**1U console drawer for 19-inch racks**

**Who and why**
- Server-room technicians need a screen, keyboard and touchpad at the rack, stowed in one height unit.
- The product is a pull-out drawer with a fold-up screen.

**Must fit**
- EIA-310 rack, 1U: 44 mm tall at most; 450 mm between posts; M6 hole columns 465.1 mm apart, holes 6.35, 22.23 and 38.1 mm up the unit.
- Rear posts 570 to 660 mm behind the front ones.
- Body depth 640 mm at most, not counting rear rack mounts, plugs and cables.
- IEC C14 mains inlet, 100 to 240 V; DVI, VGA and USB-B to the host; one USB-A socket in front.

**Use**
- 17-inch-class wide picture, full HD, dark when shut.
- Screen opens to 100° or more and stays where it is left from 30° up. At 100° it clears handles that stand 40 mm out of the units above.
- 104 keys; letters at 17 mm pitch or more, travel 2 mm or more; touchpad with two buttons.
- Fully out, the drawer stays out while someone types, and bears leaning hands: 80 N at its front edge, 100 N spread over the working surface.
- Key lock when stowed.

**Service and safety**
- Mass 14 kg at most.
- One technician can draw the unit out toward the front with hand tools while its neighbours run.
- The body's outer metal panels are connected to protective earth.
- 0 to 40 °C, no fan, 15 W at most.

**Business**
- 3,000 a year.
- Middle-priced: cost matters, but not ahead of a drawer that works for years.
- We are a sheet-metal shop with some plastics work. There is no money for an injection mould as large as the whole working surface, and our deburring tumbler takes only small pieces.

## Design

**How far out, and on what**

The screen sets the stroke. Its hinge axis must sit near the back of the tray, 381 mm behind the rack face, so that the lid covers keyboard and touchpad. At 100° the lid's top corner leans 76 mm behind that axis. Clearing handles that stand out 40 mm takes 381 + 76 + 40 = 497 mm of travel. I choose 525.

A two-member slide 500 mm long, keeping about 237 mm of overlap, gives only 262 mm. Three members give twice that, so I buy three-member ball slides, 500 long and 9.5 thick, with a lock-out and a hold-in detent. Separate slides for screen and keyboard would be convenient, but each is about 35 mm high, so two pairs cannot be stacked in 44 mm. Side by side they would cut the 412 mm between the slides to 393, and the 17.3-inch panel module is 398 wide.

Hands load the slides most. With 80 N at the tray's front edge, 532 mm ahead of the slide's fixed front end, and about 7 kg of tray and lid at 339 mm, the moment is 43 + 23 = 66 N m. The pair is rated at 35 kg spread over the tray, or 343 N × 0.339 m = 116 N m.

**Sharing 43.5 mm**

The tray's underside is 0.8 mm above the unit's base, the key tops are at 21 and, behind its front bar, the shut lid runs from 22 to 43.5. Under the deck plate there are 14 mm, and an enclosed mains supply is 28 mm tall. So supply and video board go into a fixed box behind the tray, which also keeps mains off the moving part. A partition closes the mains bay when the drawer is out.

The price is a harness that must follow the drawer. It rides on two 320 mm steel links. At full stroke their end pivots are 569 mm apart, within the 640 they can reach. At the hinge the harness runs 170 mm along the axis, so the lid mostly twists it.

**Getting it into the rack and out again**

Ears alone would hang the whole drawer on the front posts. Instead, two 1.5 mm steel rails go into the rack first, and the chassis slides into them from the front. Over their screw heads the rails measure 448.1 mm, inside the 450. Their ears take the upper and lower rack holes; the chassis's own ears take the middle ones, so two screws free it.

A bracket slides along each rail to reach the rear post. One clamp screw would let it pivot, so there are two, 152 mm apart. Each needs a 231 mm slot, and at one height the slots would run into each other, so they are staggered. The ears reach from 513 to 740 mm.

**A lid that stays put**

The lid weighs about 3 kg, with its centre about 194 mm from the axis: 5.7 N m when level. A folding stay would hold one angle only, so I use friction. In each hinge, disc springs press hardened, greased faces together with 1600 N at a mean radius of 6.3 mm. With two faces a hinge, both hinges give 4 × 1600 × 0.0063 × 0.1 = 4 N m, and the lid falls. A second rubbing plate doubles the faces and gives 8 N m.

The springs are compressed 0.84 mm, so torque falls to 5.7 N m after about 0.24 mm of wear. The washers are keyed to the shaft, so the lid's motion does not unwind the nut. The lid leaf also presses a microswitch over roughly the last 20°, which is to turn the picture off. A welded pin stops opening at 110°.

**Keyboard and working surface**

A desk layout is 22.5 keys wide, or 429 mm at 19.05 pitch, and the pan is 409.6 mm inside. I fold the cursor keys into the main block and set the letters at 18.8. ABS caps slide in one acetal frame over a silicone dome mat; contact comes at 2.0 mm and the stop at 2.5. Wires keep the long caps level.

The deck measures 423 × 387 mm and needs sunken recesses. An injection mould that size is ruled out, so it is vacuum-formed ABS, 1.2 mm, with gentle slopes and openings routed afterwards. Alone it is too weak: 80 N spread over an 80 × 96 mm patch between supports bends it to 960 N mm / 19.2 mm³ = 50 MPa, beyond what ABS bears. A 1.0 mm steel plate on fifteen standoffs carries the hands, with foam tape between so that the skin can grow with heat.

**Lock and earth**

A quarter turn swings a steel cam 2.3 mm into a slot in the fixed chassis side, holding drawer and lid together. A 2 mm plate backs the bar's thin face behind the lock.

Paint, grease and balls make no dependable earth path. Leads therefore run from a stud in the box to welded studs on the chassis sides, box cover, pan, bezel and lid cover.

**Making it**

At 3,000 a year, the pieces used once (box, covers, pan, bezel, deck plate) are turret-punched and bent. Thin ones used twice or more (rails, brackets, sides, links, clamps) earn a blanking die, and one piece serves both sides, turned over. Both routes want inner bend radii of one sheet thickness and reliefs at the corners. Long visible pieces don't fit the tumbler, so their cut edges are brushed, broken 0.25 mm, before powder coat. Hinge leaves, guides and the lock's cam and plate are laser-cut. Caps, buttons, handle and frames are injection moulded, with draft and even walls.

Bought: slides, panel, touchpad, supply, inlet, lock, switches and fasteners.

**Assembly**

Studs and nuts go into the sheet first, and the hinges are built. The lid is built up on the bezel. Keyboard and touchpad are screwed to the bare pan upside down in a nest; then lid and deck plate go on. The rear box gets inlet, supply, board and partition, then sides, slides and pan. Deck, caps, cable arm and cover follow. Rails go into the rack, and the chassis slides in last.

**Check against the brief**

- Height 43.5 mm before paint (about 43.7 after, 44 allowed), rack holes, 450 mm opening: met.
- Rear posts: met, 513 to 740 mm.
- Body depth: met, about 577 mm from the lock's face to the rocker switch.
- Mass: estimated at 12 kg; to be weighed.
- Inlet and sockets: met. The boards' circuits are still to be designed.
- Picture: met, 17.3 inches, 1920 × 1080. Dark when shut: the lid switch is there, but the video board must still be designed to obey it.
- Screen: opens to 110°; at 100° it stands 68 mm in front of the rack face. Met. At 110° only 5 mm is left, so beyond about 104° it can touch a 40 mm handle; the stop pin must move to prevent that.
- Staying put: met by calculation, 8 against 5.7 N m; friction and wear to be tested.
- Keys and touchpad: met, 104 keys, 18.8 mm pitch, 2.5 mm travel. Some punctuation and function keys are narrower.
- Stays out: met by a catch on each side, so stowing takes both hands.
- 80 N at the front edge, 100 N spread over the working surface: slides met by calculation, 100 N m under both loads at once against 116; sag, the rear brackets and the narrow strip of deck plate ahead of the touchpad to be tested. That strip is 22.5 mm wide, with 104 mm between standoffs. Taking 80 N alone at mid-span, it would see 2080 N mm / 3.75 mm³ = 555 MPa and yield. But the pan's front wall bears the skin just ahead of it and takes load at the very edge, so the test must show whether the strip needs a turned-down edge.
- Key lock: met, though the locked lid can lift about 5.5 mm before the cam stops it.
- Removal toward the front: met with two rack screws, but the cables must first be unplugged at the back.
- Earth: met for the body's panels. The rails outside it have no lead of their own.
- 15 W, 0 to 40 °C, no fan: estimated at 12.2 W; to be tested. Whether that includes 2.5 W for a USB-A device, and how warm the inside gets, must be worked out. Only the panel has a dust seal.
- Cost: not costed.
- Years of use: not shown; slides, hinges and harness need a cycle test, its count to be agreed with the buyer.

design.py (build123d, millimetres) builds the pieces and their assembly, and ends with product, the parts list, where each made piece names the folder of its shop programs. Its other words: bodies: what moves as one, the first standing still; joins: how the copies of a body hold; joints: a tree, each at 0 in the pose drawn; after: joints that move first; holds_by: the pair that keeps a setting, or hand, or load; stops: copies that meet at the end of a range; loops: pins that close a linkage; followers: pushed along until they touch; cables: drawn only; order: each copy with the way it comes from, and how far; show: about six seconds of the product at work; stands: false if it is held, hung or bolted down; mounted: what a wall, door or bench holds; comes_out: pulls right out; along: threaded on before the wire is fixed; bends: pressed aside as the other moves; carries: the load of its use; yearly: how many are made in a year; spec: the ratings, loads, sizes and flows of such a product; tools: tool points with their payload. Part 1 of 3:

FILE: design.py
"""1U rackmount console drawer: a folding 17.3 inch screen, keyboard and touchpad on telescopic slides.

x runs across the rack, y back from the face of the front ears, z up. Side pieces lie about the unit's middle
height and serve both sides, turned over. Lid pieces are drawn shut.
"""
from math import asin, atan, cos, degrees, radians, tan

from build123d import *


# Rack face, EIA-310 19 inch 1U
HEIGHT, DEPTH, BODY_X = 43.5, 569, 217.4
MID = HEIGHT / 2
EAR_TIP, EAR_HOLE, EAR_PITCH, EAR_SLOT, EAR_H, EAR_L = 241.3, 232.55, 15.875, (10, 6.6), 11.75, 15.8
THIN, MEDIUM, THICK, STOUT, LEAF = 1, 1.2, 1.5, 2, 3  # sheet gauges; the inner bend radius is one thickness
BREAK = 0.25  # cut edges that a hand meets are broken so far
ROOT = 0.7  # radius of the inside corners in mouldings with walls of 1.5

# Rails and rear brackets. They go into the rack first; the chassis slides in from the front and is bolted by its middle ears
RAIL_X, RAIL_END, RAIL_LIP, RAIL_WIDE_LIP, RAIL_STEP = 222.4, 502, 212.7, 208, 417
RAIL_SCREWS, RAIL_SCREW_Z = [47 + 53 * i for i in range(4)], 13.5
RAIL_PLAY, STRIP_Y, STRIP_Z = 0.5, (29, 213), (10.5, 18.5)  # play a side before paint; guide strips
RUNNERS = [(RAIL_SCREWS[0], z) for z in (-6.6, 6.6)]
WEB = MID - 2 * THICK - 1.5  # half the flat of a rail's web
REAR_EAR, BRACKET_FRONT, TONGUE_FRONT = 513, 230, 100
CLAMPS, RACK_RANGE = ((110, 6.2), (262, -6.2)), 227  # racks from 513 to 740 deep; screws 152 apart pass the moment across their slots
CHEEK_X, JOGGLE, BOX_FRONT, BOX_FLANGE = 213, (24, 32), 417, 191
SIDE_X, SIDE_Z = BODY_X - THICK, MID - THICK - RAIL_PLAY

# Three-member ball slides; 525 of travel lets the lid open fully in front of the units above
SLIDE_X, SLIDE_Y, STAGE = (206, 215.5), (35, 535), 262.5
MIDDLE_FRONT, CATCH_X, CATCH_ROOT = 47, SLIDE_X[0] + MEDIUM, 271.5
OUTER_SCREWS, INNER_SCREWS = (85, 330, 515), (55, 205, 345)

# Rear box
BOX_X, BOX_FLOOR, BOX_TOP = 207.5, MID - SIDE_Z - THIN, MID + SIDE_Z + THIN
SIDE_SCREWS = ((197, 432), (202.5, 509), (202.5, 559))
LIP_SCREWS, WALL_SCREW = ((-72, 561), (72, 561)), (10, 493)
WALL_Y, WALL_FEET, GROMMET = 486, ((-150, 493), (150, 493)), (155, 30)  # partition
INLET_X, INLET_BODY, EARTH_X = 175, (37, 27.5), 140.5
EARTH_STUD, LUG = (135, 530), 0.8
C14_X, ROCKER_X = -8.5, 10  # from the inlet module's middle
VIDEO_BOARD, VIDEO_Z = ((-6, 120), (503, DEPTH - 1.5)), BOX_FLOOR + 15
VIDEO_HOLES = [(x, y) for x in (-1, 115) for y in (508, 543)]
DVI_X, VGA_X, USB_B_X, DVI_POSTS, VGA_POSTS, DVI_UP, VGA_UP = 95.3, 50, 13, 32.6, 25, 5, 6.3
SUPPLY, SUPPLY_SIZE, SUPPLY_HOLES = (-90, 530), (78, 51, 28), (-27.5, 27.5)
MAINS_CLIP, CLIP_Z = (60, WALL_Y + 8), 5
PCB, PLUG_Z = 1.6, 2.2  # the height at which leads leave a flat JST GH plug
PLUGS = {"supply": (1, 526), "panel": (62, 509), "menu": (27, 509), "lid switch": (13, 509), "keyboard": (VGA_X + 3.7, 545), "front USB": (USB_B_X + 2.2, 542.5),
         "key board": (20, 289), "touchpad": (-40, 289), "click board": (0, -12), "USB board": (136.5, 57), "menu board": (-25, 14)}

# Cable arm
ARM_X, ARM_TRAY_Y, ARM_BOX_Y, LINK, LINK_W, LINK_RISE, ARM_POST = 170, 427, 471, 320, 18, 3.5, 20
LINK_Z = BOX_FLOOR + THIN + ARM_POST - LINK_RISE
TIE_FREE, LOOP_R = 60, 20  # the harness leaves the links this far from the elbow, and turns in a free loop of five diameters
ARM_ANGLE = degrees(asin((ARM_BOX_Y - ARM_TRAY_Y) / 2 / LINK))
ELBOW = (ARM_X - LINK * cos(radians(ARM_ANGLE)), (ARM_BOX_Y + ARM_TRAY_Y) / 2)

# Tray
TRAY_FRONT, TRAY_REAR, TRAY_X, PAN_FRONT, PAN_Z, STRIP_FRONT = 28, 415, 211.5, 31, 0.8, 403
FLOOR = PAN_Z + MEDIUM
DIMPLE_D, DIMPLE_H = 9, 3
BOARD_Z = FLOOR + DIMPLE_H
BOARD_TOP = BOARD_Z + PCB
DECK_Z, SKIN, DECK_REAR, DECK_WALL, HINGE_BAY = 19.2, 1.2, 362.3, (202.1, 203.3), 356
BAY_NOTCH = (10, 3.5)  # width and corner radius of the deck's notch at each hinge
TAPE, TAPE_SIZE, TAPE_Y = 1, (394, 316), 193.5
PLATE_TOP = DECK_Z - SKIN - TAPE
PLATE_POSTS = [(x, y) for x in (-185, -110, -6, 90, 185) for y in (55, 132, 315)]
USB_X, USB_FACE, USB_Z, USB_BOARD = 136.5, 29.8, PAN_Z + 5, (40, 30)
USB_SLOT, USB_SLOT_Y, USB_SLOT_H = (17, 16), TRAY_FRONT - 3, 7  # 15 wide in the wall, with a slot cutter's round ends
HARNESS_WINDOW, HARNESS_TOP, TRAY_CLIP = LINK_W + 10, 38.5, (140, 400)
USB_HOLES = [(USB_X + x, 40) for x in (-15, 15)]
LIGHT_HOLE = 4
LIGHTS, LIGHT_PANEL = [(144.6 + x, 264.5) for x in (-14.6, 0, 14.6)], ((144.6, 268.5), (57, 19))

# Keyboard
U, F_ROW, KEY_GAP, KEYS_X, KEYS_Y, KEYS_W, PAD_X = 18.8, 13.2, 0.8, -181.8, 153.3, 279, 107
KEY_TOP, KEY_SKIRT, KEY_WALL, KEY_TRAVEL, RECESS, RECESS_DEPTH = 21, 16.8, 1.2, 2.5, 5, 2
STEM, STEM_END, BARB, SPACE_STEMS = (6, 4.8), 10.6, 0.45, (-22, 0, 22)
SKIRT_WALL = 1.1
WINDOW_SIZE = (2.6, KEY_TRAVEL + 1.6)  # in a cap's legs
GUIDE_Z, GUIDE_WALL, MAT, VENT = 11.8, 1.5, 1, (1.5, 0.4)
DOME_PRELOAD, KEY_CONTACT = 0.3, 2  # the pill lands 0.5 before the cap's stop
KEY_SCREWS = [(81.7 * i, KEYS_Y + j * U) for i in range(-2, 3) for j in (1, 4)]
# A stabiliser wire keeps each long cap level: its bar turns in clips on the frame, its arms run in eyes under the cap
WIRE, WIRE_BEND, WIRE_ARM, WIRE_Y, WIRE_Z, EYE_Y, EYE_Z, EYE_D = 1.2, 1.8, 10, 5.2, 15.2, -2.8, 15.95, 1.5
WIRE_SPANS = {"Stabiliser": 22, "Space stabiliser": 66}
WIRED = {**dict.fromkeys(("Shift key", "Caps key", "Zero key", "Plus key", "Enter key"), "Stabiliser"), "Space bar": "Space stabiliser"}
WIRE_UP, WIRE_DOWN = (degrees(atan(rise / (WIRE_Y - EYE_Y))) for rise in (EYE_Z - WIRE_Z, WIRE_Z - EYE_Z + KEY_TRAVEL))
KEY_BOARD = ((-185, 185), (150, 295))
CAPS = {"Key": (18.4, U), "Home key": (18.4, U), "Dark key": (18.4, U), "Narrow key": (16.6, U), "Slim key": (14.6, U), "Wide key": (22.4, U),
        "Tab key": (26.4, U), "Caps key": (31.4, U), "Shift key": (38.8, U), "Space bar": (76.4, U), "Zero key": (2 * U, U),
        "Plus key": (U, 2 * U), "Enter key": (U, 2 * U), "Function key": (16.3, F_ROW), "Escape key": (18.2, F_ROW)}
ROWS = [[("Dark key", 3, U), ("Key", 1, U), ("Space bar", 1), ("Dark key", 7, 18.2)],  # kind, count, pitch; front row first
        [("Shift key", 1), ("Key", 7, U), ("Narrow key", 3), ("Wide key", 1), ("Dark key", 2, 18.2)],
        [("Caps key", 1), *[("Key" if c in "ASDGHKL" else "Home key", 1, U) for c in "ASDFGHJKL"], ("Narrow key", 2), ("Tab key", 1), ("Dark key", 1, U)],
        [("Tab key", 1), ("Key", 10, U), ("Slim key", 2), ("Narrow key", 1), ("Dark key", 1, U)],
        [("Narrow key", 1), ("Key", 10, U), ("Narrow key", 2), ("Wide key", 1), ("Dark key", 1, U)],
        [("Escape key", 1), ("Function key", 16)]]
NUMBER_PAD = [("Zero key", 1, 0.5), ("Key", 2.5, 0.5), ("Enter key", 3.5, 1), ("Plus key", 3.5, 3), ("Key", 3.5, 4.5),
              *[("Home key" if (i, j) == (1, 2) else "Key" if j < 4 else "Dark key", i + 0.5, j + 0.5) for j in (1, 2, 3, 4) for i in range(3)]]


def key_places():
    """Kind, x and y of all 104 keys."""
    for j, row in enumerate(ROWS):
        x = KEYS_X
        for kind, count, *own in row:
            pitch = own[0] if own else CAPS[kind][0]
            for _ in range(count):
                yield kind, x + pitch / 2, KEYS_Y + j * U + CAPS[kind][1] / 2
                x += pitch
    for kind, i, j in NUMBER_PAD:
        yield kind, PAD_X + i * U, KEYS_Y + j * U


def stems(kind):
    """Two more guides keep the space bar square; only the middle stem has a dome"""
    return SPACE_STEMS if kind == "Space bar" else (0,)


def lengthwise(kind):
    """Stem and stabiliser lie along a cap's longer side."""
    return Rot(0, 0, 90 if CAPS[kind][1] > U else 0)


KEYS = list(key_places())
DOMES = [(x, y) for _, x, y in KEYS]
MODIFIERS = [KEYS[i] for i in (0, 1, 2, 5, 7, 12, 23)]  # Ctrl, GUI, Alt and Shift
DIODE_OFF = 9  # each modifier has a diode beside its dome
WIRE_PLACES = [(kind, Pos(x, y) * lengthwise(kind)) for kind, x, y in KEYS if kind in WIRED]

# Touchpad
TOUCH, TOUCH_SIZE, TOUCH_TOP, TOUCH_FLOOR, TOUCH_WALL = (-58.3, 100), (80, 77), 18.7, 16, 1.5
SENSOR, SENSOR_Y, CLICK, CLICK_X, CLICK_Y = (62.6, 46), 5.5, (28, 8.6), 16.1, -27.4
TOUCH_BOSSES = [(x, y) for y in (CLICK_Y, 27) for x in (-36.5, 36.5)]
LEDGE, LEDGE_H, GUTTER = 4, 2, (1.6, 0.75)
BUTTON_FLANGE, TACT_H, TACT_TRAVEL = 1.2, 4.7, 1  # a switch as fitted: pressed in by 0.3 of its 1.3

# Lid
LID_X, LID_FACE, LID_FOOT, LID_NOTCH, LID_OPEN = 200.8, 22, 401, (196.3, 371), 110
BAR_X, BAR_Y, BAR_Z = 209, (2, 21), 2
BAR_MID = (BAR_Z + HEIGHT) / 2
SCREEN_Y, WINDOW, LCD, LCD_Z = 197, (385, 218), (398, 233, 6), LID_FACE + 3
POST_TOP = LCD_Z + LCD[2]
CLAMP_POSTS, CLAMP_OFF, LID_SCREWS, LID_SCREW_Z = (-140, 140), 119.5, (45, 165, 285), 36.5
LID_CLIP = (-40, 390)
BUTTON, BUTTON_Y, BUTTON_XS, POWER_LIGHT_X = (10, 6), 354.4, [17.8 * i for i in range(-2, 3)], -53.5
MENU_HOLES = (-63, 8.9, 63)
BUMPER, BUMPER_H, BUMPER_AT, GASKET, HARNESS_SLOT = 11, 3, (183, 40.3), 3, (-56, 116)
HANDLE, POCKET, HANDLE_WALL, HANDLE_BOSSES = (127, 35), (97, 19), 1.5, ((-57, -10), (57, -10))
HANDLE_HOLE = [v + 2 * (HANDLE_WALL + ROOT + 0.05) for v in POCKET]
LOCK_X, LOCK_HOLE = 196, (16.3, 14.3)
CAM_Y, CAM_R, CAM_W = 13.3, 19.3, 10

# Friction hinges: in each, four pairs of disc springs in series press four hardened, greased faces with 1600 N, over 0.84 of
# their 1.4 of travel. The nuts are set so that both hinges hold 8 N m; the lid weighs 5.7 N m when level and 2 at full opening
HINGE_Y, HINGE_Z, WASHER = 381, 33.5, STOUT
DISC, DISC_CONE, DISC_PAIRS, DRIVE_PIN, DRIVE_R = 0.9, 0.14, 4, 4, 26
PAN_WALL, LID_LEAF_X = SLIDE_X[0] - MEDIUM, LID_X - THIN
TRAY_LEAF_X = PAN_WALL - LEAF
SHAFT_D, SHAFT_FLATS, SHAFT_L, SHAFT_THREAD, SHAFT_HEAD, SHAFT_SUNK = 8, 6.5, 34, 13, 10.4, 0.2
SHAFT_SEAT = SHAFT_HEAD + 2 * SHAFT_SUNK
LOBE_R, LEAF_H, WASHER_D, PIN_D, CUT_PLAY = 24, 8.5, 16, 6, 0.3
ARM_SCREWS, LEAF_SCREWS = (303, 333, 363), ((364, 9.5), (406, 9.5), (396, HINGE_Z))
SWITCH_Y, SWITCH_X, SWITCH_HOLES, SWITCH_TRAVEL = HINGE_Y + LOBE_R + 0.7, TRAY_LEAF_X - 2.9, (-3.25, 3.25), 2
SWITCH_Z = HINGE_Z - 2  # under the axis, so that the lobe holds it on up to 21 degrees
OPEN = Pos(0, HINGE_Y, HINGE_Z) * Rot(-LID_OPEN, 0, 0) * Pos(0, -HINGE_Y, -HINGE_Z)
STOP_PIN = (OPEN * Pos(0, HINGE_Y + 21, HINGE_Z - LEAF_H - PIN_D / 2)).position

# Each painted panel is earthed by a lead and a toothed lug on the bare end of a weld stud: panel, foot, way
BONDS = [("Chassis side-1", (SIDE_X, 550, MID), (-1, 0, 0)), ("Chassis side-2", (-SIDE_X, 550, MID), (1, 0, 0)),
         ("Box cover-1", (175, 515, BOX_TOP - THIN), (0, 0, -1)), ("Pan-1", (150, 340, FLOOR), (0, 0, 1)),
         ("Bezel-1", (-120, 360, LID_FACE + THIN), (0, 0, 1)), ("Lid cover-1", (-150, 345, HEIGHT - THIN), (0, 0, -1))]
STUD_H = POST_TOP - LID_FACE - THIN

ADD, CUT, BASE = Mode.ADD, Mode.SUBTRACT, (Align.CENTER, Align.CENTER, Align.MIN)
RIGHT, LEFT, BACK, FRONT, UP, DOWN = (1, 0, 0), (-1, 0, 0), (0, 1, 0), (0, -1, 0), (0, 0, 1), (0, 0, -1)


# Features

def about(middle, size):
    return middle - size / 2, middle + size / 2


def facing(way, *points):
    """Places whose z axis points this way."""
    return [Location(Plane(p, x_dir=BACK if way[0] else RIGHT, z_dir=way)) for p in points]


def across(y):
    """The x-z sketch plane at y; it extrudes toward the front."""
    return Plane.XZ.offset(-y)


def block(x, y, z, mode=ADD):
    with Locations((min(x), min(y), min(z))):
        Box(abs(x[1] - x[0]), abs(y[1] - y[0]), abs(z[1] - z[0]), align=Align.MIN, mode=mode)


def rounds(places, d, length, mode=ADD):
    with Locations(*places):
        Cylinder(d / 2, length, align=BASE, mode=mode)


def slab(plane, size, radius, amount, at=((0, 0),), taper=0, mode=ADD):
    """Rectangles with round corners, extruded from a plane."""
    with BuildSketch(plane) as outline:
        with Locations(*at):
            RectangleRounded(*size, radius)
    extrude(outline.sketch, amount, taper=taper, mode=mode)


def round_off(builder, z, radius=ROOT):
    """Rounds the edges that the last feature made at this level."""
    level = builder.edges(Select.LAST).filter_by(lambda e: all(abs(v.Z - z) < 0.01 for v in e.vertices()))
    fillet(level.sort_by(Axis.X).sort_by(Axis.Y), radius)


def fold(axis, span, path, t):
    """Sheet bent along a path square to the axis; the metal lies to the left of the path."""
    points = [Vector(p) for p in path]
    ways = [(b - a).normalized() for a, b in zip(points, points[1:])]
    lefts = [Vector(-w.Y, w.X) for w in ways]
    far = [p + (a + b) * (t / (1 + a.dot(b))) for p, a, b in zip(points, lefts[:1] + lefts, lefts + lefts[-1:])]
    plane = {"x": Plane.YZ.offset(min(span)), "y": across(max(span)), "z": Plane.XY.offset(min(span))}[axis]
    with BuildSketch(plane) as section:
        Polygon(*points, *far[::-1], align=None)
        for i in range(1, len(points) - 1):
            corners = (far[i], points[i]) if ways[i - 1].cross(ways[i]).Z > 0 else (points[i], far[i])
            for corner, radius in zip(corners, (t, 2 * t)):
                fillet(section.vertices().sort_by_distance(corner)[0], radius)
    extrude(section.sketch, abs(span[1] - span[0]), dir=plane.z_dir)


def brushed(sheet):
    """The piece with its cut edges broken along both faces of the sheet, through every bend; round holes stay square."""
    beside = {}
    for face in sheet.faces():
        for edge in face.edges():
            beside.setdefault(edge, []).append(face)
    skin, arrises = list(sheet.faces().sort_by(SortBy.AREA)[-2:]), []
    for face in skin:
        for edge in face.edges():
            other, normal = next(f for f in beside[edge] if f != face), face.normal_at(edge @ 0)
            if normal.dot(other.normal_at(edge @ 0)) > 0.99:
                if other not in skin:
                    skin.append(other)
            elif not edge.is_closed:
                arrises.append(sweep(Plane(edge @ 0, x_dir=normal, z_dir=edge % 0) * RegularPolygon(BREAK, 4), edge))
    return sheet - arrises


def collars(places, d, t):
    """Tapped collars, drawn through the sheet from these places."""
    rounds(places, d + t, t + (1 if d == 3 else 1.3))
    rounds(places, d, t + 2, CUT)


def countersinks(places, t):
    rounds(places, 3.5, t, CUT)
    with Locations(*places):
        Cone(2.45, 1.75, 0.7, align=BASE, mode=CUT)


def bosses(places, length):
    """Bosses for 2.9 tapping screws, from their mouths."""
    with Locations(*places):
        Cone(2.9, 2.9 + length * tan(radians(0.6)), length, align=BASE)
        Cone(1.2, 1.2 - length * tan(radians(0.55)), length, align=BASE, mode=CUT)


def ears(y, heights, size=EAR_H):
    """Slotted tabs for M6 rack screws."""
    slab(across(y + THICK), (EAR_L, size), 2, THICK, [(EAR_TIP - EAR_L / 2, z) for z in heights])
    with BuildSketch(across(y + THICK)) as slots:
        with Locations(*[(EAR_HOLE, z) for z in heights]):
            SlotOverall(*EAR_SLOT)
    extrude(slots.sketch, THICK, mode=CUT)


def flatted(d, flats):
    """The sketch of a round with two flats."""
    Circle(d / 2)
    Rectangle(d, flats, mode=Mode.INTERSECT)


# Frame

def make_rail(raw=False):
    with BuildPart() as rail:
        fold("y", (2 * THICK, RAIL_END), [(RAIL_WIDE_LIP, -MID), (RAIL_X, -MID), (RAIL_X, MID), (RAIL_WIDE_LIP, MID)], THICK)
        block((0, RAIL_LIP), (0, RAIL_STEP), (-MID, MID), CUT)
        fillet(rail.edges().filter_by(Axis.Z).group_by(Axis.Y)[0].group_by(Axis.X)[0], 4)
        for s in (1, -1):
            fold("z", (s * (MID - EAR_H), s * WEB), [(RAIL_X - THICK, 9), (RAIL_X - THICK, 0), (EAR_HOLE, 0)], THICK)
        ears(0, (-EAR_PITCH, EAR_PITCH))
        rounds(facing(LEFT, *[(RAIL_X, y, s * RAIL_SCREW_Z) for y in RAIL_SCREWS for s in (1, -1)]), 3.5, THICK, CUT)
        with BuildSketch(Plane.YZ.offset(RAIL_X)):
            with Locations(*[(y + RACK_RANGE / 2, z) for y, z in CLAMPS]):
                SlotOverall(RACK_RANGE + 4, 4.5)
        extrude(amount=-THICK, mode=CUT)
    return rail.part if raw else brushed(rail.part)


def make_rail_guide():
    """Two in each rail centre the chassis and bear its runners; x runs along the rail"""
    (y0, y1), (z0, z1) = STRIP_Y, STRIP_Z
    with BuildPart() as guide:
        with BuildSketch():
            Polygon((y0, z0 + 3), (y0 + 10, z0), (y1, z0), (y1, z1), (y0, z1), align=None)
        extrude(amount=LEAF)
        rounds([(y, RAIL_SCREW_Z, 0) for y in RAIL_SCREWS], 3, LEAF, CUT)
    return guide.part


def make_rear_bracket(raw=False):
    x = RAIL_X - 2 * THICK
    with BuildPart() as bracket:
        block((x, x + THICK), (BRACKET_FRONT, REAR_EAR - 2 * THICK), about(0, HEIGHT - 4 * THICK))
        block((x, x + THICK), (TONGUE_FRONT, BRACKET_FRONT), about(0, 2 * STRIP_Z[0] - 0.6))  # runs between the guides
        for span in ((MID - EAR_H, WEB), (EAR_H - MID, -WEB), about(0, 14)):
            fold("z", span, [(EAR_HOLE, REAR_EAR), (x, REAR_EAR), (x, REAR_EAR - 9)], THICK)
        ears(REAR_EAR - THICK, (-EAR_PITCH, EAR_PITCH))
        ears(REAR_EAR - THICK, (0,), 14)
        collars(facing(LEFT, *[(x + THICK, *p) for p in CLAMPS]), 4, THICK)
    return bracket.part if raw else brushed(bracket.part)


def make_chassis_side(raw=False):
    """Carries a slide and walls the rear box; the lock's cam enters its cheek behind the middle ear."""
    x, z, web = SIDE_X, SIDE_Z, SIDE_Z - 2 * THICK
    with BuildPart() as side:
        fold("z", (-web, web), [(BOX_X + 0.5, DEPTH - THICK), (x, DEPTH - THICK), (x, JOGGLE[1]), (CHEEK_X, JOGGLE[0]), (CHEEK_X, 2 * THICK)], THICK)
        fold("z", about(0, 15), [(CHEEK_X, 9), (CHEEK_X, 0), (EAR_HOLE, 0)], THICK)
        ears(0, (0,), 15)
        fold("y", (BOX_FRONT + 2, DEPTH - 2 * THICK), [(BOX_FLANGE, -z), (BODY_X, -z), (BODY_X, z), (BOX_FLANGE, z)], THICK)
        for s, way in ((1, DOWN), (-1, UP)):
            collars(facing(way, *[(*p, s * z) for p in SIDE_SCREWS]), 3, THICK)
            block((x, BODY_X), (BOX_FRONT, BOX_FRONT + 2), (s * (web - 1), s * web), CUT)
        collars(facing(RIGHT, *[(x, y, 0) for y in OUTER_SCREWS]), 4, THICK)
        rounds(facing(RIGHT, *[(x, *p) for p in RUNNERS]), 7.1, THICK, CUT)
        block((CHEEK_X, x), about(CAM_Y + STOUT / 2, 4), about(0, 23), CUT)
    return side.part if raw else brushed(side.part)


def socket_holes():
    """Middle and size of the DVI, VGA and USB-B openings."""
    top = VIDEO_Z + PCB
    return [((DVI_X, top + DVI_UP), (25.5, 9.5)), ((VGA_X, top + VGA_UP), (17.5, 9.5)), ((USB_B_X, top + 5.5), (13, 12))]


def jack_posts():
    return [(x + s * apart / 2, DEPTH, z) for ((x, z), _), apart in zip(socket_holes(), (DVI_POSTS, VGA_POSTS)) for s in (-1, 1)]


BOX_SCREWS = [(s * x, y) for s in (-1, 1) for x, y in SIDE_SCREWS]
SUPPLY_SCREWS = [(SUPPLY[0] + x, SUPPLY[1]) for x in SUPPLY_HOLES]

def make_rear_box(raw=False):
    top, wall = BOX_TOP - THIN, (DEPTH - THIN, DEPTH)
    with BuildPart() as box:
        fold("x", (-BOX_X, BOX_X), [(BOX_FRONT, BOX_FLOOR), (DEPTH, BOX_FLOOR), (DEPTH, top), (DEPTH - 15, top)], THIN)
        for s in (-1, 1):
            block((s * (BOX_FLANGE - 1), s * BOX_X), (BOX_FRONT, DEPTH), (top - 3, top), CUT)
        collars(facing(DOWN, *[(*p, top) for p in LIP_SCREWS]), 3, THIN)
        countersinks(facing(UP, *[(*p, BOX_FLOOR) for p in (*BOX_SCREWS, *WALL_FEET, *SUPPLY_SCREWS)]), THIN)
        rounds([(*p, BOX_FLOOR) for p in VIDEO_HOLES], 4.2, THIN, CUT)
        rounds([(*EARTH_STUD, BOX_FLOOR)], 4, THIN, CUT)
        for (x, z), (w, h) in [((INLET_X, MID), [v + 0.4 for v in INLET_BODY]), *socket_holes()]:
            block(about(x, w), wall, about(z, h), CUT)
        rounds(facing(FRONT, *jack_posts()), 3.5, THIN, CUT)
        rounds(facing(FRONT, (EARTH_X, DEPTH, MID)), 5.4, THIN, CUT)
    return box.part if raw else brushed(box.part)


def make_box_cover(raw=False):
    with BuildPart() as cover:
        block((-BOX_X, BOX_X), (BOX_FRONT, DEPTH), (BOX_TOP - THIN, BOX_TOP))
        countersinks(facing(DOWN, *[(*p, BOX_TOP) for p in (*BOX_SCREWS, *LIP_SCREWS, WALL_SCREW)]), THIN)
    return cover.part if raw else brushed(cover.part)


def make_partition():
    """Keeps fingers out of the mains bay when the drawer is out"""
    low, top = BOX_FLOOR + THIN, BOX_TOP - THIN
    with BuildPart() as wall:
        fold("x", (1 - BOX_FLANGE, BOX_FLANGE - 1), [(WALL_Y + 13, top), (WALL_Y, top), (WALL_Y, low), (WALL_Y + 13, low)], THIN)
        block(about(0, 2 * SLIDE_X[0] - 2), (WALL_Y, WALL_Y + THIN), (low + 3, top - 3))
        collars(facing(DOWN, (*WALL_SCREW, top)) + facing(UP, *[(*p, low) for p in WALL_FEET]), 3, THIN)
        rounds(facing(BACK, (GROMMET[0], WALL_Y, GROMMET[1])), 16, THIN, CUT)
    return wall.part


def make_cable_link():
    """The harness is tied along its upstand"""
    with BuildPart() as link:
        slab(Plane.XY, (LINK + LINK_W, LINK_W), 2, THICK)
        fold("x", about(0, LINK - 2 * TIE_FREE), [(0, 0), (LINK_W / 2 + 2 * THICK, 0), (LINK_W / 2 + 2 * THICK, 14)], THICK)
        rounds([(x, 0, 0) for x in about(0, LINK)], 5.4, THICK, CUT)
        for x in (-85, 0, 85):
            block(about(x, 5), (0, LINK_W), (8, 11), CUT)
    return link.part


# Tray

def touch_screws():
    return [(TOUCH[0] + x, TOUCH[1] + y) for x, y in TOUCH_BOSSES]


def key_hole(x, tight):
    """The middle screws place the key frame; the others leave it room to shrink and to grow."""
    return 4 if x else tight


def make_pan():
    x, top, t = SLIDE_X[0], HEIGHT - SKIN, MEDIUM
    half = [(x, PAN_Z), (x, top - t), (TRAY_X - 0.5, top - t)]
    with BuildPart() as pan:
        fold("y", (PAN_FRONT + 2 * t, TRAY_REAR - 2 * t), [(-a, b) for a, b in half[::-1]] + half, t)
        fold("x", (3 - x, x - 3), [(PAN_FRONT, DECK_Z - SKIN), (PAN_FRONT, PAN_Z), (TRAY_REAR, PAN_Z), (TRAY_REAR, HEIGHT), (STRIP_FRONT, HEIGHT)], t)
        block(about(USB_X, 17), (PAN_FRONT, PAN_FRONT + t), (USB_Z + 1, USB_Z + PCB + USB_SLOT_H + 0.6), CUT)
        # Harness window, with the cable arm's lug bent out of it
        lug = LINK_Z - 2
        block(about(ARM_X, HARNESS_WINDOW), (TRAY_REAR - t, TRAY_REAR), (lug - 2 * t - 1.2, HARNESS_TOP), CUT)
        fold("x", about(ARM_X, LINK_W), [(ARM_TRAY_Y + 8, lug), (TRAY_REAR - t, lug), (TRAY_REAR - t, FLOOR + 2 * t)], t)
        rounds([(ARM_X, ARM_TRAY_Y, lug - t)], 5.4, t, CUT)
        for z, mode in ((FLOOR, ADD), (PAN_Z, CUT)):
            with Locations(*[(*p, z) for p in KEY_SCREWS + touch_screws()]):
                Cone(DIMPLE_D / 2 + DIMPLE_H, DIMPLE_D / 2, DIMPLE_H, align=BASE, mode=mode)
        rounds([(*p, PAN_Z) for p in touch_screws()], 3.5, BOARD_Z, CUT)
        for p in KEY_SCREWS:
            rounds([(*p, PAN_Z)], key_hole(p[0], 3.5), BOARD_Z, CUT)
        countersinks(facing(UP, *[(*p, PAN_Z) for p in PLATE_POSTS]), t)
        for s in (-1, 1):
            countersinks(facing((-s, 0, 0), *[(s * x, *p) for p in LEAF_SCREWS]), t)
        rounds([(*p, PAN_Z) for p in USB_HOLES], 4.2, t, CUT)
        rounds(facing(LEFT, *[(x, y, MID) for y in INNER_SCREWS]), 4.5, 2 * x, CUT)
    return pan.part


def plate_window(origin=0):
    """Corners of the opening round keys, lights and touchpad."""
    (x0, x1), y0, y1 = about(TOUCH[0], TOUCH_SIZE[0] + 9), TOUCH[1] - TOUCH_SIZE[1] / 2 - 5, KEYS_Y - RECESS - 2
    return [(x, y - origin) for x, y in ((x0, y0), (x1, y0), (x1, y1), (189, y1), (189, 281), (-189, 281), (-189, y1), (x0, y1))]


def make_deck_tape():
    """Adhesive on both faces; it lets the skin grow with heat"""
    with BuildPart() as tape:
        with BuildSketch():
            RectangleRounded(*TAPE_SIZE, 1)
            Polygon(*plate_window(TAPE_Y), align=None, mode=CUT)
        extrude(amount=TAPE)
    return tape.part


def make_deck_plate():
    """Bears the hands under the deck's skin"""
    top, x, rear = PLATE_TOP, DECK_WALL[0] - 1, HINGE_BAY - 1
    with BuildPart() as plate:
        fold("y", (PAN_FRONT + 3, rear - 2 * THIN), [(x, 8), (x, top), (-x, top), (-x, 8)], THIN)
        fold("x", (2.5 - x, x - 2.5), [(rear, 9), (rear, top), (rear - 20, top)], THIN)
        with BuildSketch(Plane.XY.offset(top)):
            Polygon(*plate_window(), align=None)
        extrude(amount=-THIN, mode=CUT)
        rounds([(*p, top - THIN) for p in PLATE_POSTS], 4.2, THIN, CUT)
    return plate.part


def keyboard_outline(margin, radius):
    """The sketch round both blocks of keys."""
    x0, x1, x2 = KEYS_X - margin, KEYS_X + KEYS_W + margin, PAD_X + 4 * U + margin
    y0, y1 = KEYS_Y - margin, KEYS_Y + 5 * U + margin
    outline = Polygon((x0, y0), (x2, y0), (x2, y1), (x1, y1), (x1, y1 + F_ROW), (x0, y1 + F_ROW), align=None, mode=Mode.PRIVATE)
    add(outline.face().fillet_2d(radius, outline.vertices()))


def deck_openings():
    """Middle, size and corner radius of the openings for keys, number pad and touchpad."""
    rows = 5 * U
    return [((KEYS_X + KEYS_W / 2, KEYS_Y + (rows + F_ROW) / 2), (KEYS_W + 0.6, rows + F_ROW + 0.6), 2),
            ((PAD_X + 2 * U, KEYS_Y + rows / 2), (4 * U + 0.6, rows + 0.6), 2), (TOUCH, [v + 1.2 for v in TOUCH_SIZE], 5.6)]


def deck_form(d, beyond=0):
    """The deck as a solid, d under the skin's face."""
    floor, lean, slope = DECK_Z - d, d * tan(radians(20)), 50  # recesses slope gently for the hot sheet
    half = [(TRAY_X + beyond, PAN_Z - beyond), (TRAY_X + beyond, HEIGHT - d), (DECK_WALL[1] + d, HEIGHT - d), (DECK_WALL[0] + d, floor)]
    with BuildPart() as form:
        with BuildSketch(across(TRAY_REAR + beyond)) as section:
            Polygon(*half, *[(-x, z) for x, z in half[::-1]], align=None)
            corners = section.vertices().filter_by(lambda v: abs(v.X) < TRAY_X - 1).group_by(Axis.Y)
            fillet(corners[0], 2 + d)
            fillet(section.vertices().filter_by(lambda v: abs(v.X) < TRAY_X - 1).group_by(Axis.Y)[-1], 3.2 - d)
        extrude(amount=TRAY_REAR)
        split(bisect_by=Plane((0, TRAY_FRONT + d, PAN_Z), z_dir=(0, 1, -tan(radians(1.5)))))
        front = form.faces().sort_by(Axis.Y)[0]
        fillet([e for e in front.edges() if e.center().Z > DECK_Z / 2 and abs(e.center().X) < TRAY_X + beyond - 0.1], 2.6 - d)
        with BuildSketch(Plane.XY.offset(floor)):
            keyboard_outline(RECESS + lean, 3.5)
        extrude(amount=-RECESS_DEPTH, taper=slope, mode=CUT)
        slab(Plane.XY.offset(floor), [v + 6 + 2 * lean for v in TOUCH_SIZE], 8 + lean, -1.5, [TOUCH], slope, CUT)
        slab(Plane.XY.offset(floor), [v + 2 * lean for v in LIGHT_PANEL[1]], 3, -0.7, [LIGHT_PANEL[0]], slope, CUT)
        rib = ((KEYS_X + KEYS_W + PAD_X) / 2, KEYS_Y + 2.5 * U)
        slab(Plane.XY.offset(floor - RECESS_DEPTH), (7 - 2 * lean, 83 - 2 * lean), 2.6, 1.4, [rib], slope)
    return form.part


def make_deck():
    """Vacuum-formed skin over the deck plate and the pan's walls."""
    with BuildPart() as deck:
        add(deck_form(0))
        add(deck_form(SKIN, 1), mode=CUT)
        for middle, size, radius in deck_openings():
            slab(Plane.XY, size, radius, HEIGHT, [middle], mode=CUT)
        rounds([(*p, 0) for p in LIGHTS], LIGHT_HOLE, HEIGHT, CUT)
        with BuildSketch() as rear:
            with Locations((0, DECK_REAR + 40)):
                Rectangle(2 * SLIDE_X[0] - 2 * MEDIUM, 80)
            with Locations(*[(s * (SLIDE_X[0] - MEDIUM - BAY_NOTCH[0] / 2), HINGE_BAY + 10) for s in (-1, 1)]):
                RectangleRounded(BAY_NOTCH[0], 20, BAY_NOTCH[1])
        extrude(amount=HEIGHT, mode=CUT)
        with BuildSketch(Plane.XY.offset(USB_Z + PCB)):
            with Locations((USB_X, USB_SLOT_Y)):
                SlotOverall(*USB_SLOT)
        extrude(amount=USB_SLOT_H, mode=CUT)
    return deck.part


def eyes(kind):
    return about(0, WIRE_SPANS[WIRED[kind]]) if kind in WIRED else ()


def inboard(x, by):
    return x - by if x > 0 else x + by


def cap_legs(kind):
    """Two legs slide in each guide, in silicone grease; a window in each rides on a barb. A long cap has two eyes for its wire"""
    ceiling, (stem_w, stem_d), foot = KEY_TOP - KEY_WALL, STEM, EYE_Z - 1.8
    with BuildPart() as legs:
        with BuildSketch(Plane.XY.offset(ceiling)):
            with Locations(*[(x, s * (stem_d / 2 - 0.62)) for x in stems(kind) for s in (-1, 1)]):
                Rectangle(stem_w, 1.3)
        extrude(amount=STEM_END - ceiling, taper=0.55)
        for x in stems(kind):
            block(about(x, WINDOW_SIZE[0]), about(0, stem_d + 1), (GUIDE_Z, GUIDE_Z + WINDOW_SIZE[1]), CUT)
        for x in eyes(kind):
            slab(Plane.XY.offset(ceiling), (3.6, 1.3), 0.3, foot - ceiling, [(x, EYE_Y)], 0.55)
            rounds(facing(FRONT, (x, EYE_Y + 1, EYE_Z)), EYE_D, 2, CUT)
            block(about(inboard(x, 7.8), 3), about(WIRE_Y, 1.1), (WIRE_Z + WIRE / 2 + KEY_TRAVEL + 0.1, ceiling))  # drives the bar into its clip at the first stroke
    return legs.part


def make_cap(kind):
    w, d = (v - KEY_GAP for v in CAPS[kind])
    side, front, back, depth = 1.3, min(d, U) / 7, 0.4, KEY_TOP - KEY_WALL - KEY_SKIRT
    x, y, part = w - 2 * SKIRT_WALL, d - 2 * SKIRT_WALL, depth / (KEY_TOP - KEY_SKIRT)
    with BuildPart() as cap:
        with BuildSketch(Plane.XY.offset(KEY_SKIRT)):
            RectangleRounded(w, d, 1.6)
        with BuildSketch(Plane.XY.offset(KEY_TOP)):
            with Locations((0, (front - back) / 2)):
                RectangleRounded(w - 2 * side, d - front - back, 1.6)
        loft(ruled=True)
        with Locations((0, 0, KEY_SKIRT)):  # hollow, rounded with half the wall
            Wedge(x, depth, y, side * part, back * part, x - side * part, y - front * part, rotation=(90, 0, 0), align=(Align.CENTER, Align.MIN, Align.CENTER), mode=CUT)
        fillet(cap.edges(Select.LAST).filter_by(lambda e: e.center().Z > KEY_SKIRT + 1), KEY_WALL / 2)
        add(lengthwise(kind) * cap_legs(kind))
        if kind == "Home key":
            slab(Plane.XY.offset(KEY_TOP), (5, 1), 0.45, 0.3, [(0, -4.5)], 20)
    return cap.part


def make_stabiliser(name):
    """Its bar lies on the x axis."""
    x = WIRE_SPANS[name] / 2
    with BuildPart() as stabiliser:
        with BuildLine():
            FilletPolyline((-x, -WIRE_ARM), (-x, 0), (x, 0), (x, -WIRE_ARM), radius=WIRE_BEND)
        with BuildSketch(across(-WIRE_ARM)):
            with Locations((-x, 0)):
                Circle(WIRE / 2)
        sweep()
    return stabiliser.part


def clip_windows(kind):
    """The room under the barbs of a wire's clips, as x, y and z spans."""
    return [(about(inboard(x, 4.8), 2), (WIRE_Y - 0.8, WIRE_Y + WIRE / 2 + 0.05), (GUIDE_Z, WIRE_Z + WIRE / 2)) for x in eyes(kind)]


def wire_seat(kind):
    """A saddle and a clip at each end of a wire's bar; then the openings under the clips and the arms."""
    plate = GUIDE_Z + GUIDE_WALL
    with BuildPart() as seat:
        for x, (span, (_, face), (_, barb)) in zip(eyes(kind), clip_windows(kind)):
            saddle = about(inboard(x, 2.7), 1.4)
            block(saddle, about(WIRE_Y, 3), (plate, WIRE_Z + 0.4))
            block(saddle, about(WIRE_Y, WIRE + 0.1), (WIRE_Z - WIRE / 2 - 0.05, barb), CUT)
            with BuildSketch(Plane.YZ.offset(span[0])):
                Polygon((face, plate), (face + 0.7, plate), (face + 0.7, barb + 1), (face + 0.1, barb + 1), (face - 0.35, barb + 0.2), (face - 0.35, barb), (face, barb), align=None)
            extrude(amount=span[1] - span[0])
    with BuildPart() as room:
        for x, window in zip(eyes(kind), clip_windows(kind)):
            block(*window)
            block(about(x, 4.2), (WIRE_Y - WIRE_ARM - 0.4, 0.6), (GUIDE_Z, plate))
    return seat.part, room.part


def make_key_frame():
    """A guide with two barbs for each cap"""
    plate, top, rim = GUIDE_Z + GUIDE_WALL, KEY_TOP - KEY_WALL - KEY_TRAVEL, DECK_Z - RECESS_DEPTH - SKIN
    w, d = (v + 0.2 for v in STEM)
    with BuildPart() as guide:
        slab(Plane.XY.offset(plate), (w + 2.4, d + 2.4), 0.8, top - plate, taper=1)
    with BuildPart() as bore:
        with BuildSketch(Plane.XY.offset(GUIDE_Z)):
            Rectangle(w, d)
        extrude(amount=top - GUIDE_Z, taper=-0.55)
        with BuildSketch(Plane.YZ):
            for s in (-1, 1):
                tip, root = s * (d / 2 - 0.1 - BARB), s * (d / 2 + 0.1)
                Polygon((tip, GUIDE_Z), (root, GUIDE_Z), (root, GUIDE_Z + 1.5), (tip, GUIDE_Z + 0.5), align=None)
        extrude(amount=1.1, both=True, mode=CUT)
    seats = [(wire_seat(kind), place) for kind, place in WIRE_PLACES]
    with BuildPart() as frame:
        for z in (rim, BOARD_TOP + MAT):
            with BuildSketch(Plane.XY.offset(GUIDE_Z)):
                keyboard_outline(2.4, 3)
            extrude(amount=z - GUIDE_Z, taper=1)
        for z0, z1 in ((plate, rim), (GUIDE_Z, BOARD_TOP + MAT)):
            with BuildSketch(Plane.XY.offset(z0)):
                keyboard_outline(2.4 - GUIDE_WALL, 1.5)
            extrude(amount=z1 - z0, taper=-1, mode=CUT)
            round_off(frame, z0)
        bosses([(*p, BOARD_TOP) for p in KEY_SCREWS], plate - BOARD_TOP)
        with Locations(*[Pos(x, y) * lengthwise(kind) * Pos(dx, 0) for kind, x, y in KEYS for dx in stems(kind)]):
            add(guide.part)
            add(bore.part, mode=CUT)
        add([place * seat for (seat, _), place in seats])
        add([place * room for (_, room), place in seats], mode=CUT)
    return frame.part


def make_dome_mat():
    """Domes of 40 Shore A that collapse at 0.65 N, and vent grooves along the rows"""
    # The end of each pill is coated with conductive carbon ink, which bridges the board's lands
    top, pill = STEM_END + DOME_PRELOAD - BOARD_TOP, KEY_CONTACT + DOME_PRELOAD
    with BuildPart() as dome:
        with BuildSketch(Plane.XZ):
            Polygon((0, pill), (1.8, pill), (1.9, top - 1), (2.65, top - 1), (4.35, MAT), (4.35, 0), (5, 0), (5, MAT), (3.2, top - 0.85), (3.1, top), (0, top), align=None)
        revolve(axis=Axis.Z)
    with BuildPart() as mat:
        with BuildSketch():
            keyboard_outline(2.4, 3)
        extrude(amount=MAT)
        rounds([(*p, 0) for p in DOMES], 10, MAT, CUT)
        with Locations(*DOMES):
            add(dome.part)
        rounds([(*p, 0) for p in KEY_SCREWS], 6.6, MAT, CUT)
        rounds([(x + DIODE_OFF, y, 0) for _, x, y in MODIFIERS], 4.5, MAT, CUT)
        for y in sorted({round(y, 1) for _, _, y in KEYS}):
            x0 = min(x for _, x, v in KEYS if abs(v - y) < 0.1)
            block((x0, PAD_X + 5 * U), about(y, VENT[0]), (0, VENT[1]), CUT)
    return mat.part


def make_touch_frame():
    under, ceiling, (w, d) = TOUCH_FLOOR - TOUCH_WALL, TOUCH_TOP - TOUCH_WALL, TOUCH_SIZE
    with BuildPart() as frame:
        slab(Plane.XY.offset(under), TOUCH_SIZE, 5, TOUCH_TOP - under, taper=1)
        with BuildSketch(Plane.XY.offset(under)):
            RectangleRounded(w - 2 * TOUCH_WALL, d - 2 * TOUCH_WALL, 3.5)
        extrude(amount=ceiling - under, taper=1, mode=CUT)
        round_off(frame, ceiling)
        slab(Plane.XY.offset(ceiling), (w - 9, d - 8.5), 4.5, under - ceiling, [(0, -1.6)], 35)
        round_off(frame, ceiling)
        slab(Plane.XY.offset(TOUCH_TOP), (w - 10, d - 8.5), 4, TOUCH_FLOOR - TOUCH_TOP, [(0, -1.6)], 45, CUT)
        round_off(frame, TOUCH_FLOOR)
        # A ledge bears the sensor; a round gutter keeps the corner's radius off the sensor's edge
        slab(Plane.XY.offset(under), [v + 3 for v in SENSOR], 2.5, -LEDGE_H, [(0, SENSOR_Y)], 1)
        round_off(frame, under)
        slab(Plane.XY.offset(under), SENSOR, 0.8, TOUCH_TOP - under, [(0, SENSOR_Y)], mode=CUT)
        with BuildSketch(Plane.XY.offset(under)):
            with Locations((0, SENSOR_Y)):
                RectangleRounded(*SENSOR, 0.8)
                RectangleRounded(*[v - 2 * GUTTER[0] for v in SENSOR], 0.5, mode=CUT)
        extrude(amount=-GUTTER[1], mode=CUT)
        round_off(frame, under - GUTTER[1])
        slab(Plane.XY.offset(under), [v - 2 * LEDGE for v in SENSOR], 1, -LEDGE_H, [(0, SENSOR_Y)], mode=CUT)
        slab(Plane.XY.offset(TOUCH_FLOOR), (2.8, CLICK[1]), 0.6, 1.2, [(0, CLICK_Y)], 1)
        slab(Plane.XY.offset(under), [v + 0.5 for v in CLICK], 1.5, TOUCH_TOP - under, [(x, CLICK_Y) for x in (-CLICK_X, CLICK_X)], mode=CUT)
        for x, y in TOUCH_BOSSES:
            foot = BOARD_TOP if y == CLICK_Y else BOARD_Z
            bosses([(x, y, foot)], ceiling - foot)
    return frame.part


def button(size, height, top, post):
    """A hollow cap on a flange (z = 0 is the flange's stop face), with a post down to its switch."""
    w, d = size
    slab(Plane.XY, size, 1.25, height, taper=1)
    slab(Plane.XY, (w + 1.6, d + 2), 1, -BUTTON_FLANGE)
    slab(Plane.XY.offset(-BUTTON_FLANGE), (w - 2.2, d - 2.2), 0.4, height + BUTTON_FLANGE - top, taper=1, mode=CUT)
    with Locations((0, 0, -post)):
        Cone(0.85, 0.95, post + height - top, align=BASE)


def make_click_button(hand):
    height = TOUCH_WALL + TACT_TRAVEL + 1
    with BuildPart() as click:
        button(CLICK, height, 1.9, TOUCH_FLOOR - TOUCH_WALL - BOARD_TOP - TACT_H)
        with BuildSketch(Plane((-hand * CLICK_X, 58, height), x_dir=FRONT, z_dir=LEFT)):  # thumb scoop
            Polygon((62, 0), (72, -1.2), (72, 0), align=None)
        revolve(axis=Axis((-hand * CLICK_X, 58, 0), UP), mode=CUT)
    return click.part


BOARDS = {"Key board": (*KEY_BOARD, KEY_SCREWS), "Video board": (*VIDEO_BOARD, VIDEO_HOLES),
          "Click board": (about(0, 82), (CLICK_Y - 8, CLICK_Y + 22), TOUCH_BOSSES[:2]),
          "USB board": (about(USB_X, USB_BOARD[0]), (PAN_FRONT + 3, PAN_FRONT + 3 + USB_BOARD[1]), USB_HOLES),
          "Menu board": (about(0, 136), (-8, 20), [(x, 0) for x in MENU_HOLES])}

PEGS = {"USB board": [(USB_X, 40.1, 13.14, 2.3)],  # the sockets' pairs of mounting pegs: x, y, spacing, diameter
        "Video board": [(VGA_X, 563.1, VGA_POSTS, 3.2), (USB_B_X, 559.15, 12.04, 2.3), (DVI_X, 564.9, 19.05, 1.9), (DVI_X, 561.6, 30.74, 2)]}


def board_holes(name):
    return [(p, key_hole(p[0], 3.2) if name == "Key board" else 3.2) for p in BOARDS[name][2]]


def make_board(name):
    x, y, _ = BOARDS[name]
    with BuildPart() as pcb:
        slab(Plane.XY, (x[1] - x[0], y[1] - y[0]), 1, PCB, [(sum(x) / 2, sum(y) / 2)])
        for p, d in board_holes(name):
            rounds([(*p, 0)], d, PCB, CUT)
        for x, y, apart, d in PEGS.get(name, ()):
            rounds([(v, y, 0) for v in about(x, apart)], d, PCB, CUT)
    return pcb.part


# Lid

def clamp_posts():
    return [(x, SCREEN_Y + s * CLAMP_OFF) for s in (-1, 1) for x in CLAMP_POSTS]


LID_POSTS = clamp_posts() + [(x, BUTTON_Y) for x in MENU_HOLES]


def make_bezel(raw=False):
    face, y = (LID_FACE, LID_FACE + THIN), BAR_Y[1]
    with BuildPart() as bezel:
        fold("y", (y + 2, LID_NOTCH[1]), [(-LID_X, HEIGHT - 0.5), (-LID_X, LID_FACE), (LID_X, LID_FACE), (LID_X, HEIGHT - 0.5)], THIN)
        fold("x", (-LID_NOTCH[0], LID_NOTCH[0]), [(y, BAR_Z + THIN + 0.3), (y, LID_FACE), (LID_FOOT, LID_FACE)], THIN)
        block(about(0, 2 * BAR_X - 3), (y - THIN, y), (BAR_Z + THIN + 0.3, LID_FACE - 3))
        block(about(0, WINDOW[0]), about(SCREEN_Y, WINDOW[1]), face, CUT)
        slab(Plane.XY.offset(LID_FACE), [v + 0.5 for v in BUTTON], 1.5, THIN, [(x, BUTTON_Y) for x in BUTTON_XS], mode=CUT)
        rounds([(POWER_LIGHT_X, BUTTON_Y, LID_FACE)], LIGHT_HOLE, THIN, CUT)
        countersinks(facing(FRONT, *[(x, y, BAR_MID + z) for x, z in HANDLE_BOSSES]), THIN)
        for s in (-1, 1):
            countersinks(facing((-s, 0, 0), *[(s * LID_X, v, LID_SCREW_Z) for v in LID_SCREWS + ARM_SCREWS]), THIN)
    return bezel.part if raw else brushed(bezel.part)


def make_lid_cover(raw=False):
    """The lid's back, folded round into the front bar."""
    x, (front, rear), top, end = LID_X - THIN, BAR_Y, (HEIGHT - THIN, HEIGHT), LID_SCREWS[-1] + 7
    with BuildPart() as cover:
        fold("x", (2.5 - BAR_X, BAR_X - 2.5), [(rear, HEIGHT), (front, HEIGHT), (front, BAR_Z), (rear, BAR_Z)], THIN)
        for z in (top, (BAR_Z, BAR_Z + THIN)):
            block((-BAR_X, BAR_X), (front + 2 * THIN + 0.5, rear), z)
        fold("z", (BAR_Z + 2 * THIN, HEIGHT - 2 * THIN), [(-BAR_X, rear), (-BAR_X, front), (BAR_X, front), (BAR_X, rear)], THIN)
        fold("x", (-LID_NOTCH[0], LID_NOTCH[0]), [(LID_FOOT, LID_FACE + THIN + 0.3), (LID_FOOT, HEIGHT), (rear, HEIGHT)], THIN)
        fold("y", (rear + 2, end), [(x, LID_SCREW_Z - 4.5), (x, HEIGHT), (-x, HEIGHT), (-x, LID_SCREW_Z - 4.5)], THIN)
        block((-x, x), (end + 2, LID_NOTCH[1]), top)
        for v in HARNESS_SLOT:
            block(about(v, 2), (LID_FOOT - 3, LID_FOOT), (0, HEIGHT), CUT)
        block(HARNESS_SLOT, (LID_FOOT - THIN, LID_FOOT), (0, HINGE_Z), CUT)
        for s in (-1, 1):
            collars(facing((-s, 0, 0), *[(s * x, v, LID_SCREW_Z) for v in LID_SCREWS]), 3, THIN)
        block(about(0, HANDLE_HOLE[0]), (front, front + THIN), about(BAR_MID, HANDLE_HOLE[1]), CUT)
        rounds(facing(BACK, *[(v, front, BAR_MID + z) for v, z in HANDLE_BOSSES]), 6.8, THIN, CUT)
        with BuildSketch(Plane((LOCK_X, front, BAR_MID), x_dir=UP, z_dir=BACK)):
            flatted(*LOCK_HOLE)
        extrude(amount=THIN, mode=CUT)
        block((BAR_X - THIN, BAR_X), about(CAM_Y + STOUT / 2, 4), (BAR_MID - 7, BAR_MID + 16), CUT)
    return cover.part if raw else brushed(cover.part)


def make_lcd_clamp():
    """Holds one long edge of the panel on its gasket"""
    with BuildPart() as clamp:
        fold("x", about(0, 300), [(-10, 0), (8.5, 0), (8.5, 9)], THIN)
        rounds([(x, 0, 0) for x in CLAMP_POSTS], 3.5, THIN, CUT)
    return clamp.part


def make_gasket():
    """Foam, squeezed from 3 to 2"""
    with BuildPart() as gasket:
        slab(Plane.XY, (LCD[0] - 2, LCD[1] - 2), 1, GASKET)
        slab(Plane.XY, [v + 2 for v in WINDOW], 1, GASKET, mode=CUT)
    return gasket.part


def make_bumper():
    with BuildPart() as bumper:
        slab(Plane.XY, (BUMPER, BUMPER), 1, BUMPER_H)
    return bumper.part


def make_menu_button():
    with BuildPart() as cap:
        button(BUTTON, THIN + 1.5, 1.2, POST_TOP - TACT_H - LID_FACE - THIN)
    return cap.part


HANDLE_DEPTH = BAR_Y[1] - BAR_Y[0] - THIN
HANDLE_LIP = THIN + 0.3
HANDLE_MOUTH = Plane((0, POCKET[1] / 2 - 0.1, -HANDLE_LIP), z_dir=(0, -1, 0.1))  # the pocket is open above this plane


def handle_pocket():
    with BuildPart() as pocket:
        slab(Plane.XY.offset(HANDLE_WALL), POCKET, 1.1, 1 - HANDLE_DEPTH, taper=1)
        round_off(pocket, HANDLE_WALL + 1 - HANDLE_DEPTH)
        split(bisect_by=HANDLE_MOUTH)
    return pocket.part


def make_handle():
    """Its top lip only lines the cut edge: fingers pull on the steel behind the bar's face, where z = 0 lies."""
    t = HANDLE_WALL
    with BuildPart() as handle:
        slab(Plane.XY, [v + 2 * t for v in POCKET], 2.6, 1 - HANDLE_DEPTH, taper=1)
        round_off(handle, 1 - HANDLE_DEPTH, ROOT + t)
        split(bisect_by=HANDLE_MOUTH)
        slab(Plane.XY, [v + 2 * t for v in POCKET], 2.6, -HANDLE_LIP, taper=1)
        slab(Plane.XY, HANDLE, 2, t, taper=3)
        fillet(handle.faces().filter_by(Plane.XY).group_by(Axis.Z)[-2][0].inner_wires()[0].edges(), ROOT)
        add(handle_pocket(), mode=CUT)
        bosses([(x, z, -HANDLE_DEPTH) for x, z in HANDLE_BOSSES], HANDLE_DEPTH)
    return handle.part


def make_lock_cam():
    """Points up when open, and swings down into the chassis side: lifting the lid presses it on its stop"""
    with BuildPart() as cam:
        with BuildSketch() as outline:
            with Locations((0, CAM_R / 2 + 1)):
                Rectangle(CAM_W, CAM_R + 2)
            Circle(CAM_R, mode=Mode.INTERSECT)
            fillet(outline.vertices().group_by(Axis.Y)[-1], 1.5)
            Circle(9)
            RectangleRounded(7 + CUT_PLAY, 7 + CUT_PLAY, 0.5, mode=CUT)
        extrude(amount=STOUT)
    return cam.part


def make_lock_plate():
    """Backs the bar's face, which alone would yield when the locked drawer is pulled"""
    with BuildPart() as plate:
        slab(Plane.XY, (21, 36), 2, STOUT)
        with BuildSketch(Plane.XY.rotated((0, 0, 90))):
            flatted(*LOCK_HOLE)
        extrude(amount=STOUT, mode=CUT)
    return plate.part


# Hinges: the leaves are flat, and pass the lid's moment to a wall by screws in shear

def make_lid_leaf():
    """Its lobe presses the lid switch over the last 21 degrees, and meets the stop pin at full opening."""
    tail, knee = ARM_SCREWS[0] - 7 - HINGE_Y, SCREEN_Y + LCD[1] / 2 + 4 - HINGE_Y
    over_lcd = POST_TOP + 1 - HINGE_Z
    with BuildPart() as leaf:
        with BuildSketch(Plane((0, HINGE_Y, HINGE_Z), x_dir=BACK, z_dir=RIGHT)) as outline:
            Circle(LOBE_R)
            Rectangle(LOBE_R, 2 * LEAF_H, align=(Align.MIN, Align.CENTER), mode=Mode.INTERSECT)
            for corner, radius in zip(outline.vertices().filter_by(lambda v: v.X > 1 and abs(v.Y) > 1).sort_by(Axis.Y), (1.5, 6)):
                fillet(outline.vertices().sort_by_distance(corner)[0], radius)
            Polygon((0, -LEAF_H), (0, LEAF_H), (tail, LEAF_H), (tail, over_lcd), (knee, over_lcd), (knee + 20, -LEAF_H), align=None)
            Circle((SHAFT_D + CUT_PLAY) / 2, mode=CUT)
        extrude(amount=LEAF)
        rounds(facing(RIGHT, *[(0, y, LID_SCREW_Z) for y in ARM_SCREWS]), 3, LEAF, CUT)
        rounds(facing(RIGHT, (0, HINGE_Y - DRIVE_R, HINGE_Z)), DRIVE_PIN - 0.03, LEAF, CUT)
    return leaf.part


def switch_screws():
    return [(SWITCH_Y + 4, SWITCH_Z + z) for z in SWITCH_HOLES]


def make_tray_leaf(hand):
    """x = 0 lies on the pan's wall; the two hands differ in their countersinks' side and the switch's holes."""
    y0, y1, low, top, inward = HINGE_BAY + 1, TRAY_REAR - 2, FLOOR + 1.5, HINGE_Z + 8, (-hand, 0, 0)
    with BuildPart() as leaf:
        with BuildSketch(Plane.YZ) as outline:
            Polygon((y0, low), (y1, low), (y1, top), (HINGE_Y - 7, top), (y0, STOP_PIN.Z + 6), align=None)
            fillet(outline.vertices(), 2)
        extrude(amount=LEAF, dir=inward)
        with BuildSketch(Plane((0, HINGE_Y, HINGE_Z), x_dir=BACK, z_dir=inward)):
            flatted(SHAFT_D + CUT_PLAY, SHAFT_FLATS + CUT_PLAY)
        extrude(amount=LEAF, mode=CUT)
        for d, points in ((PIN_D + 0.1, [(STOP_PIN.Y, STOP_PIN.Z)]), (3, LEAF_SCREWS), *([(2, switch_screws())] if hand > 0 else [])):
            rounds(facing(inward, *[(0, *p) for p in points]), d, LEAF, CUT)
        for y, z, d in ((HINGE_Y, HINGE_Z, SHAFT_SEAT), (STOP_PIN.Y, STOP_PIN.Z, PIN_D + 2)):  # shaft's seat; groove for the pin's weld
            with Locations(*facing(inward, (0, y, z))):
                Cone(d / 2, 0, d / 2, align=BASE, mode=CUT)
    return leaf.part
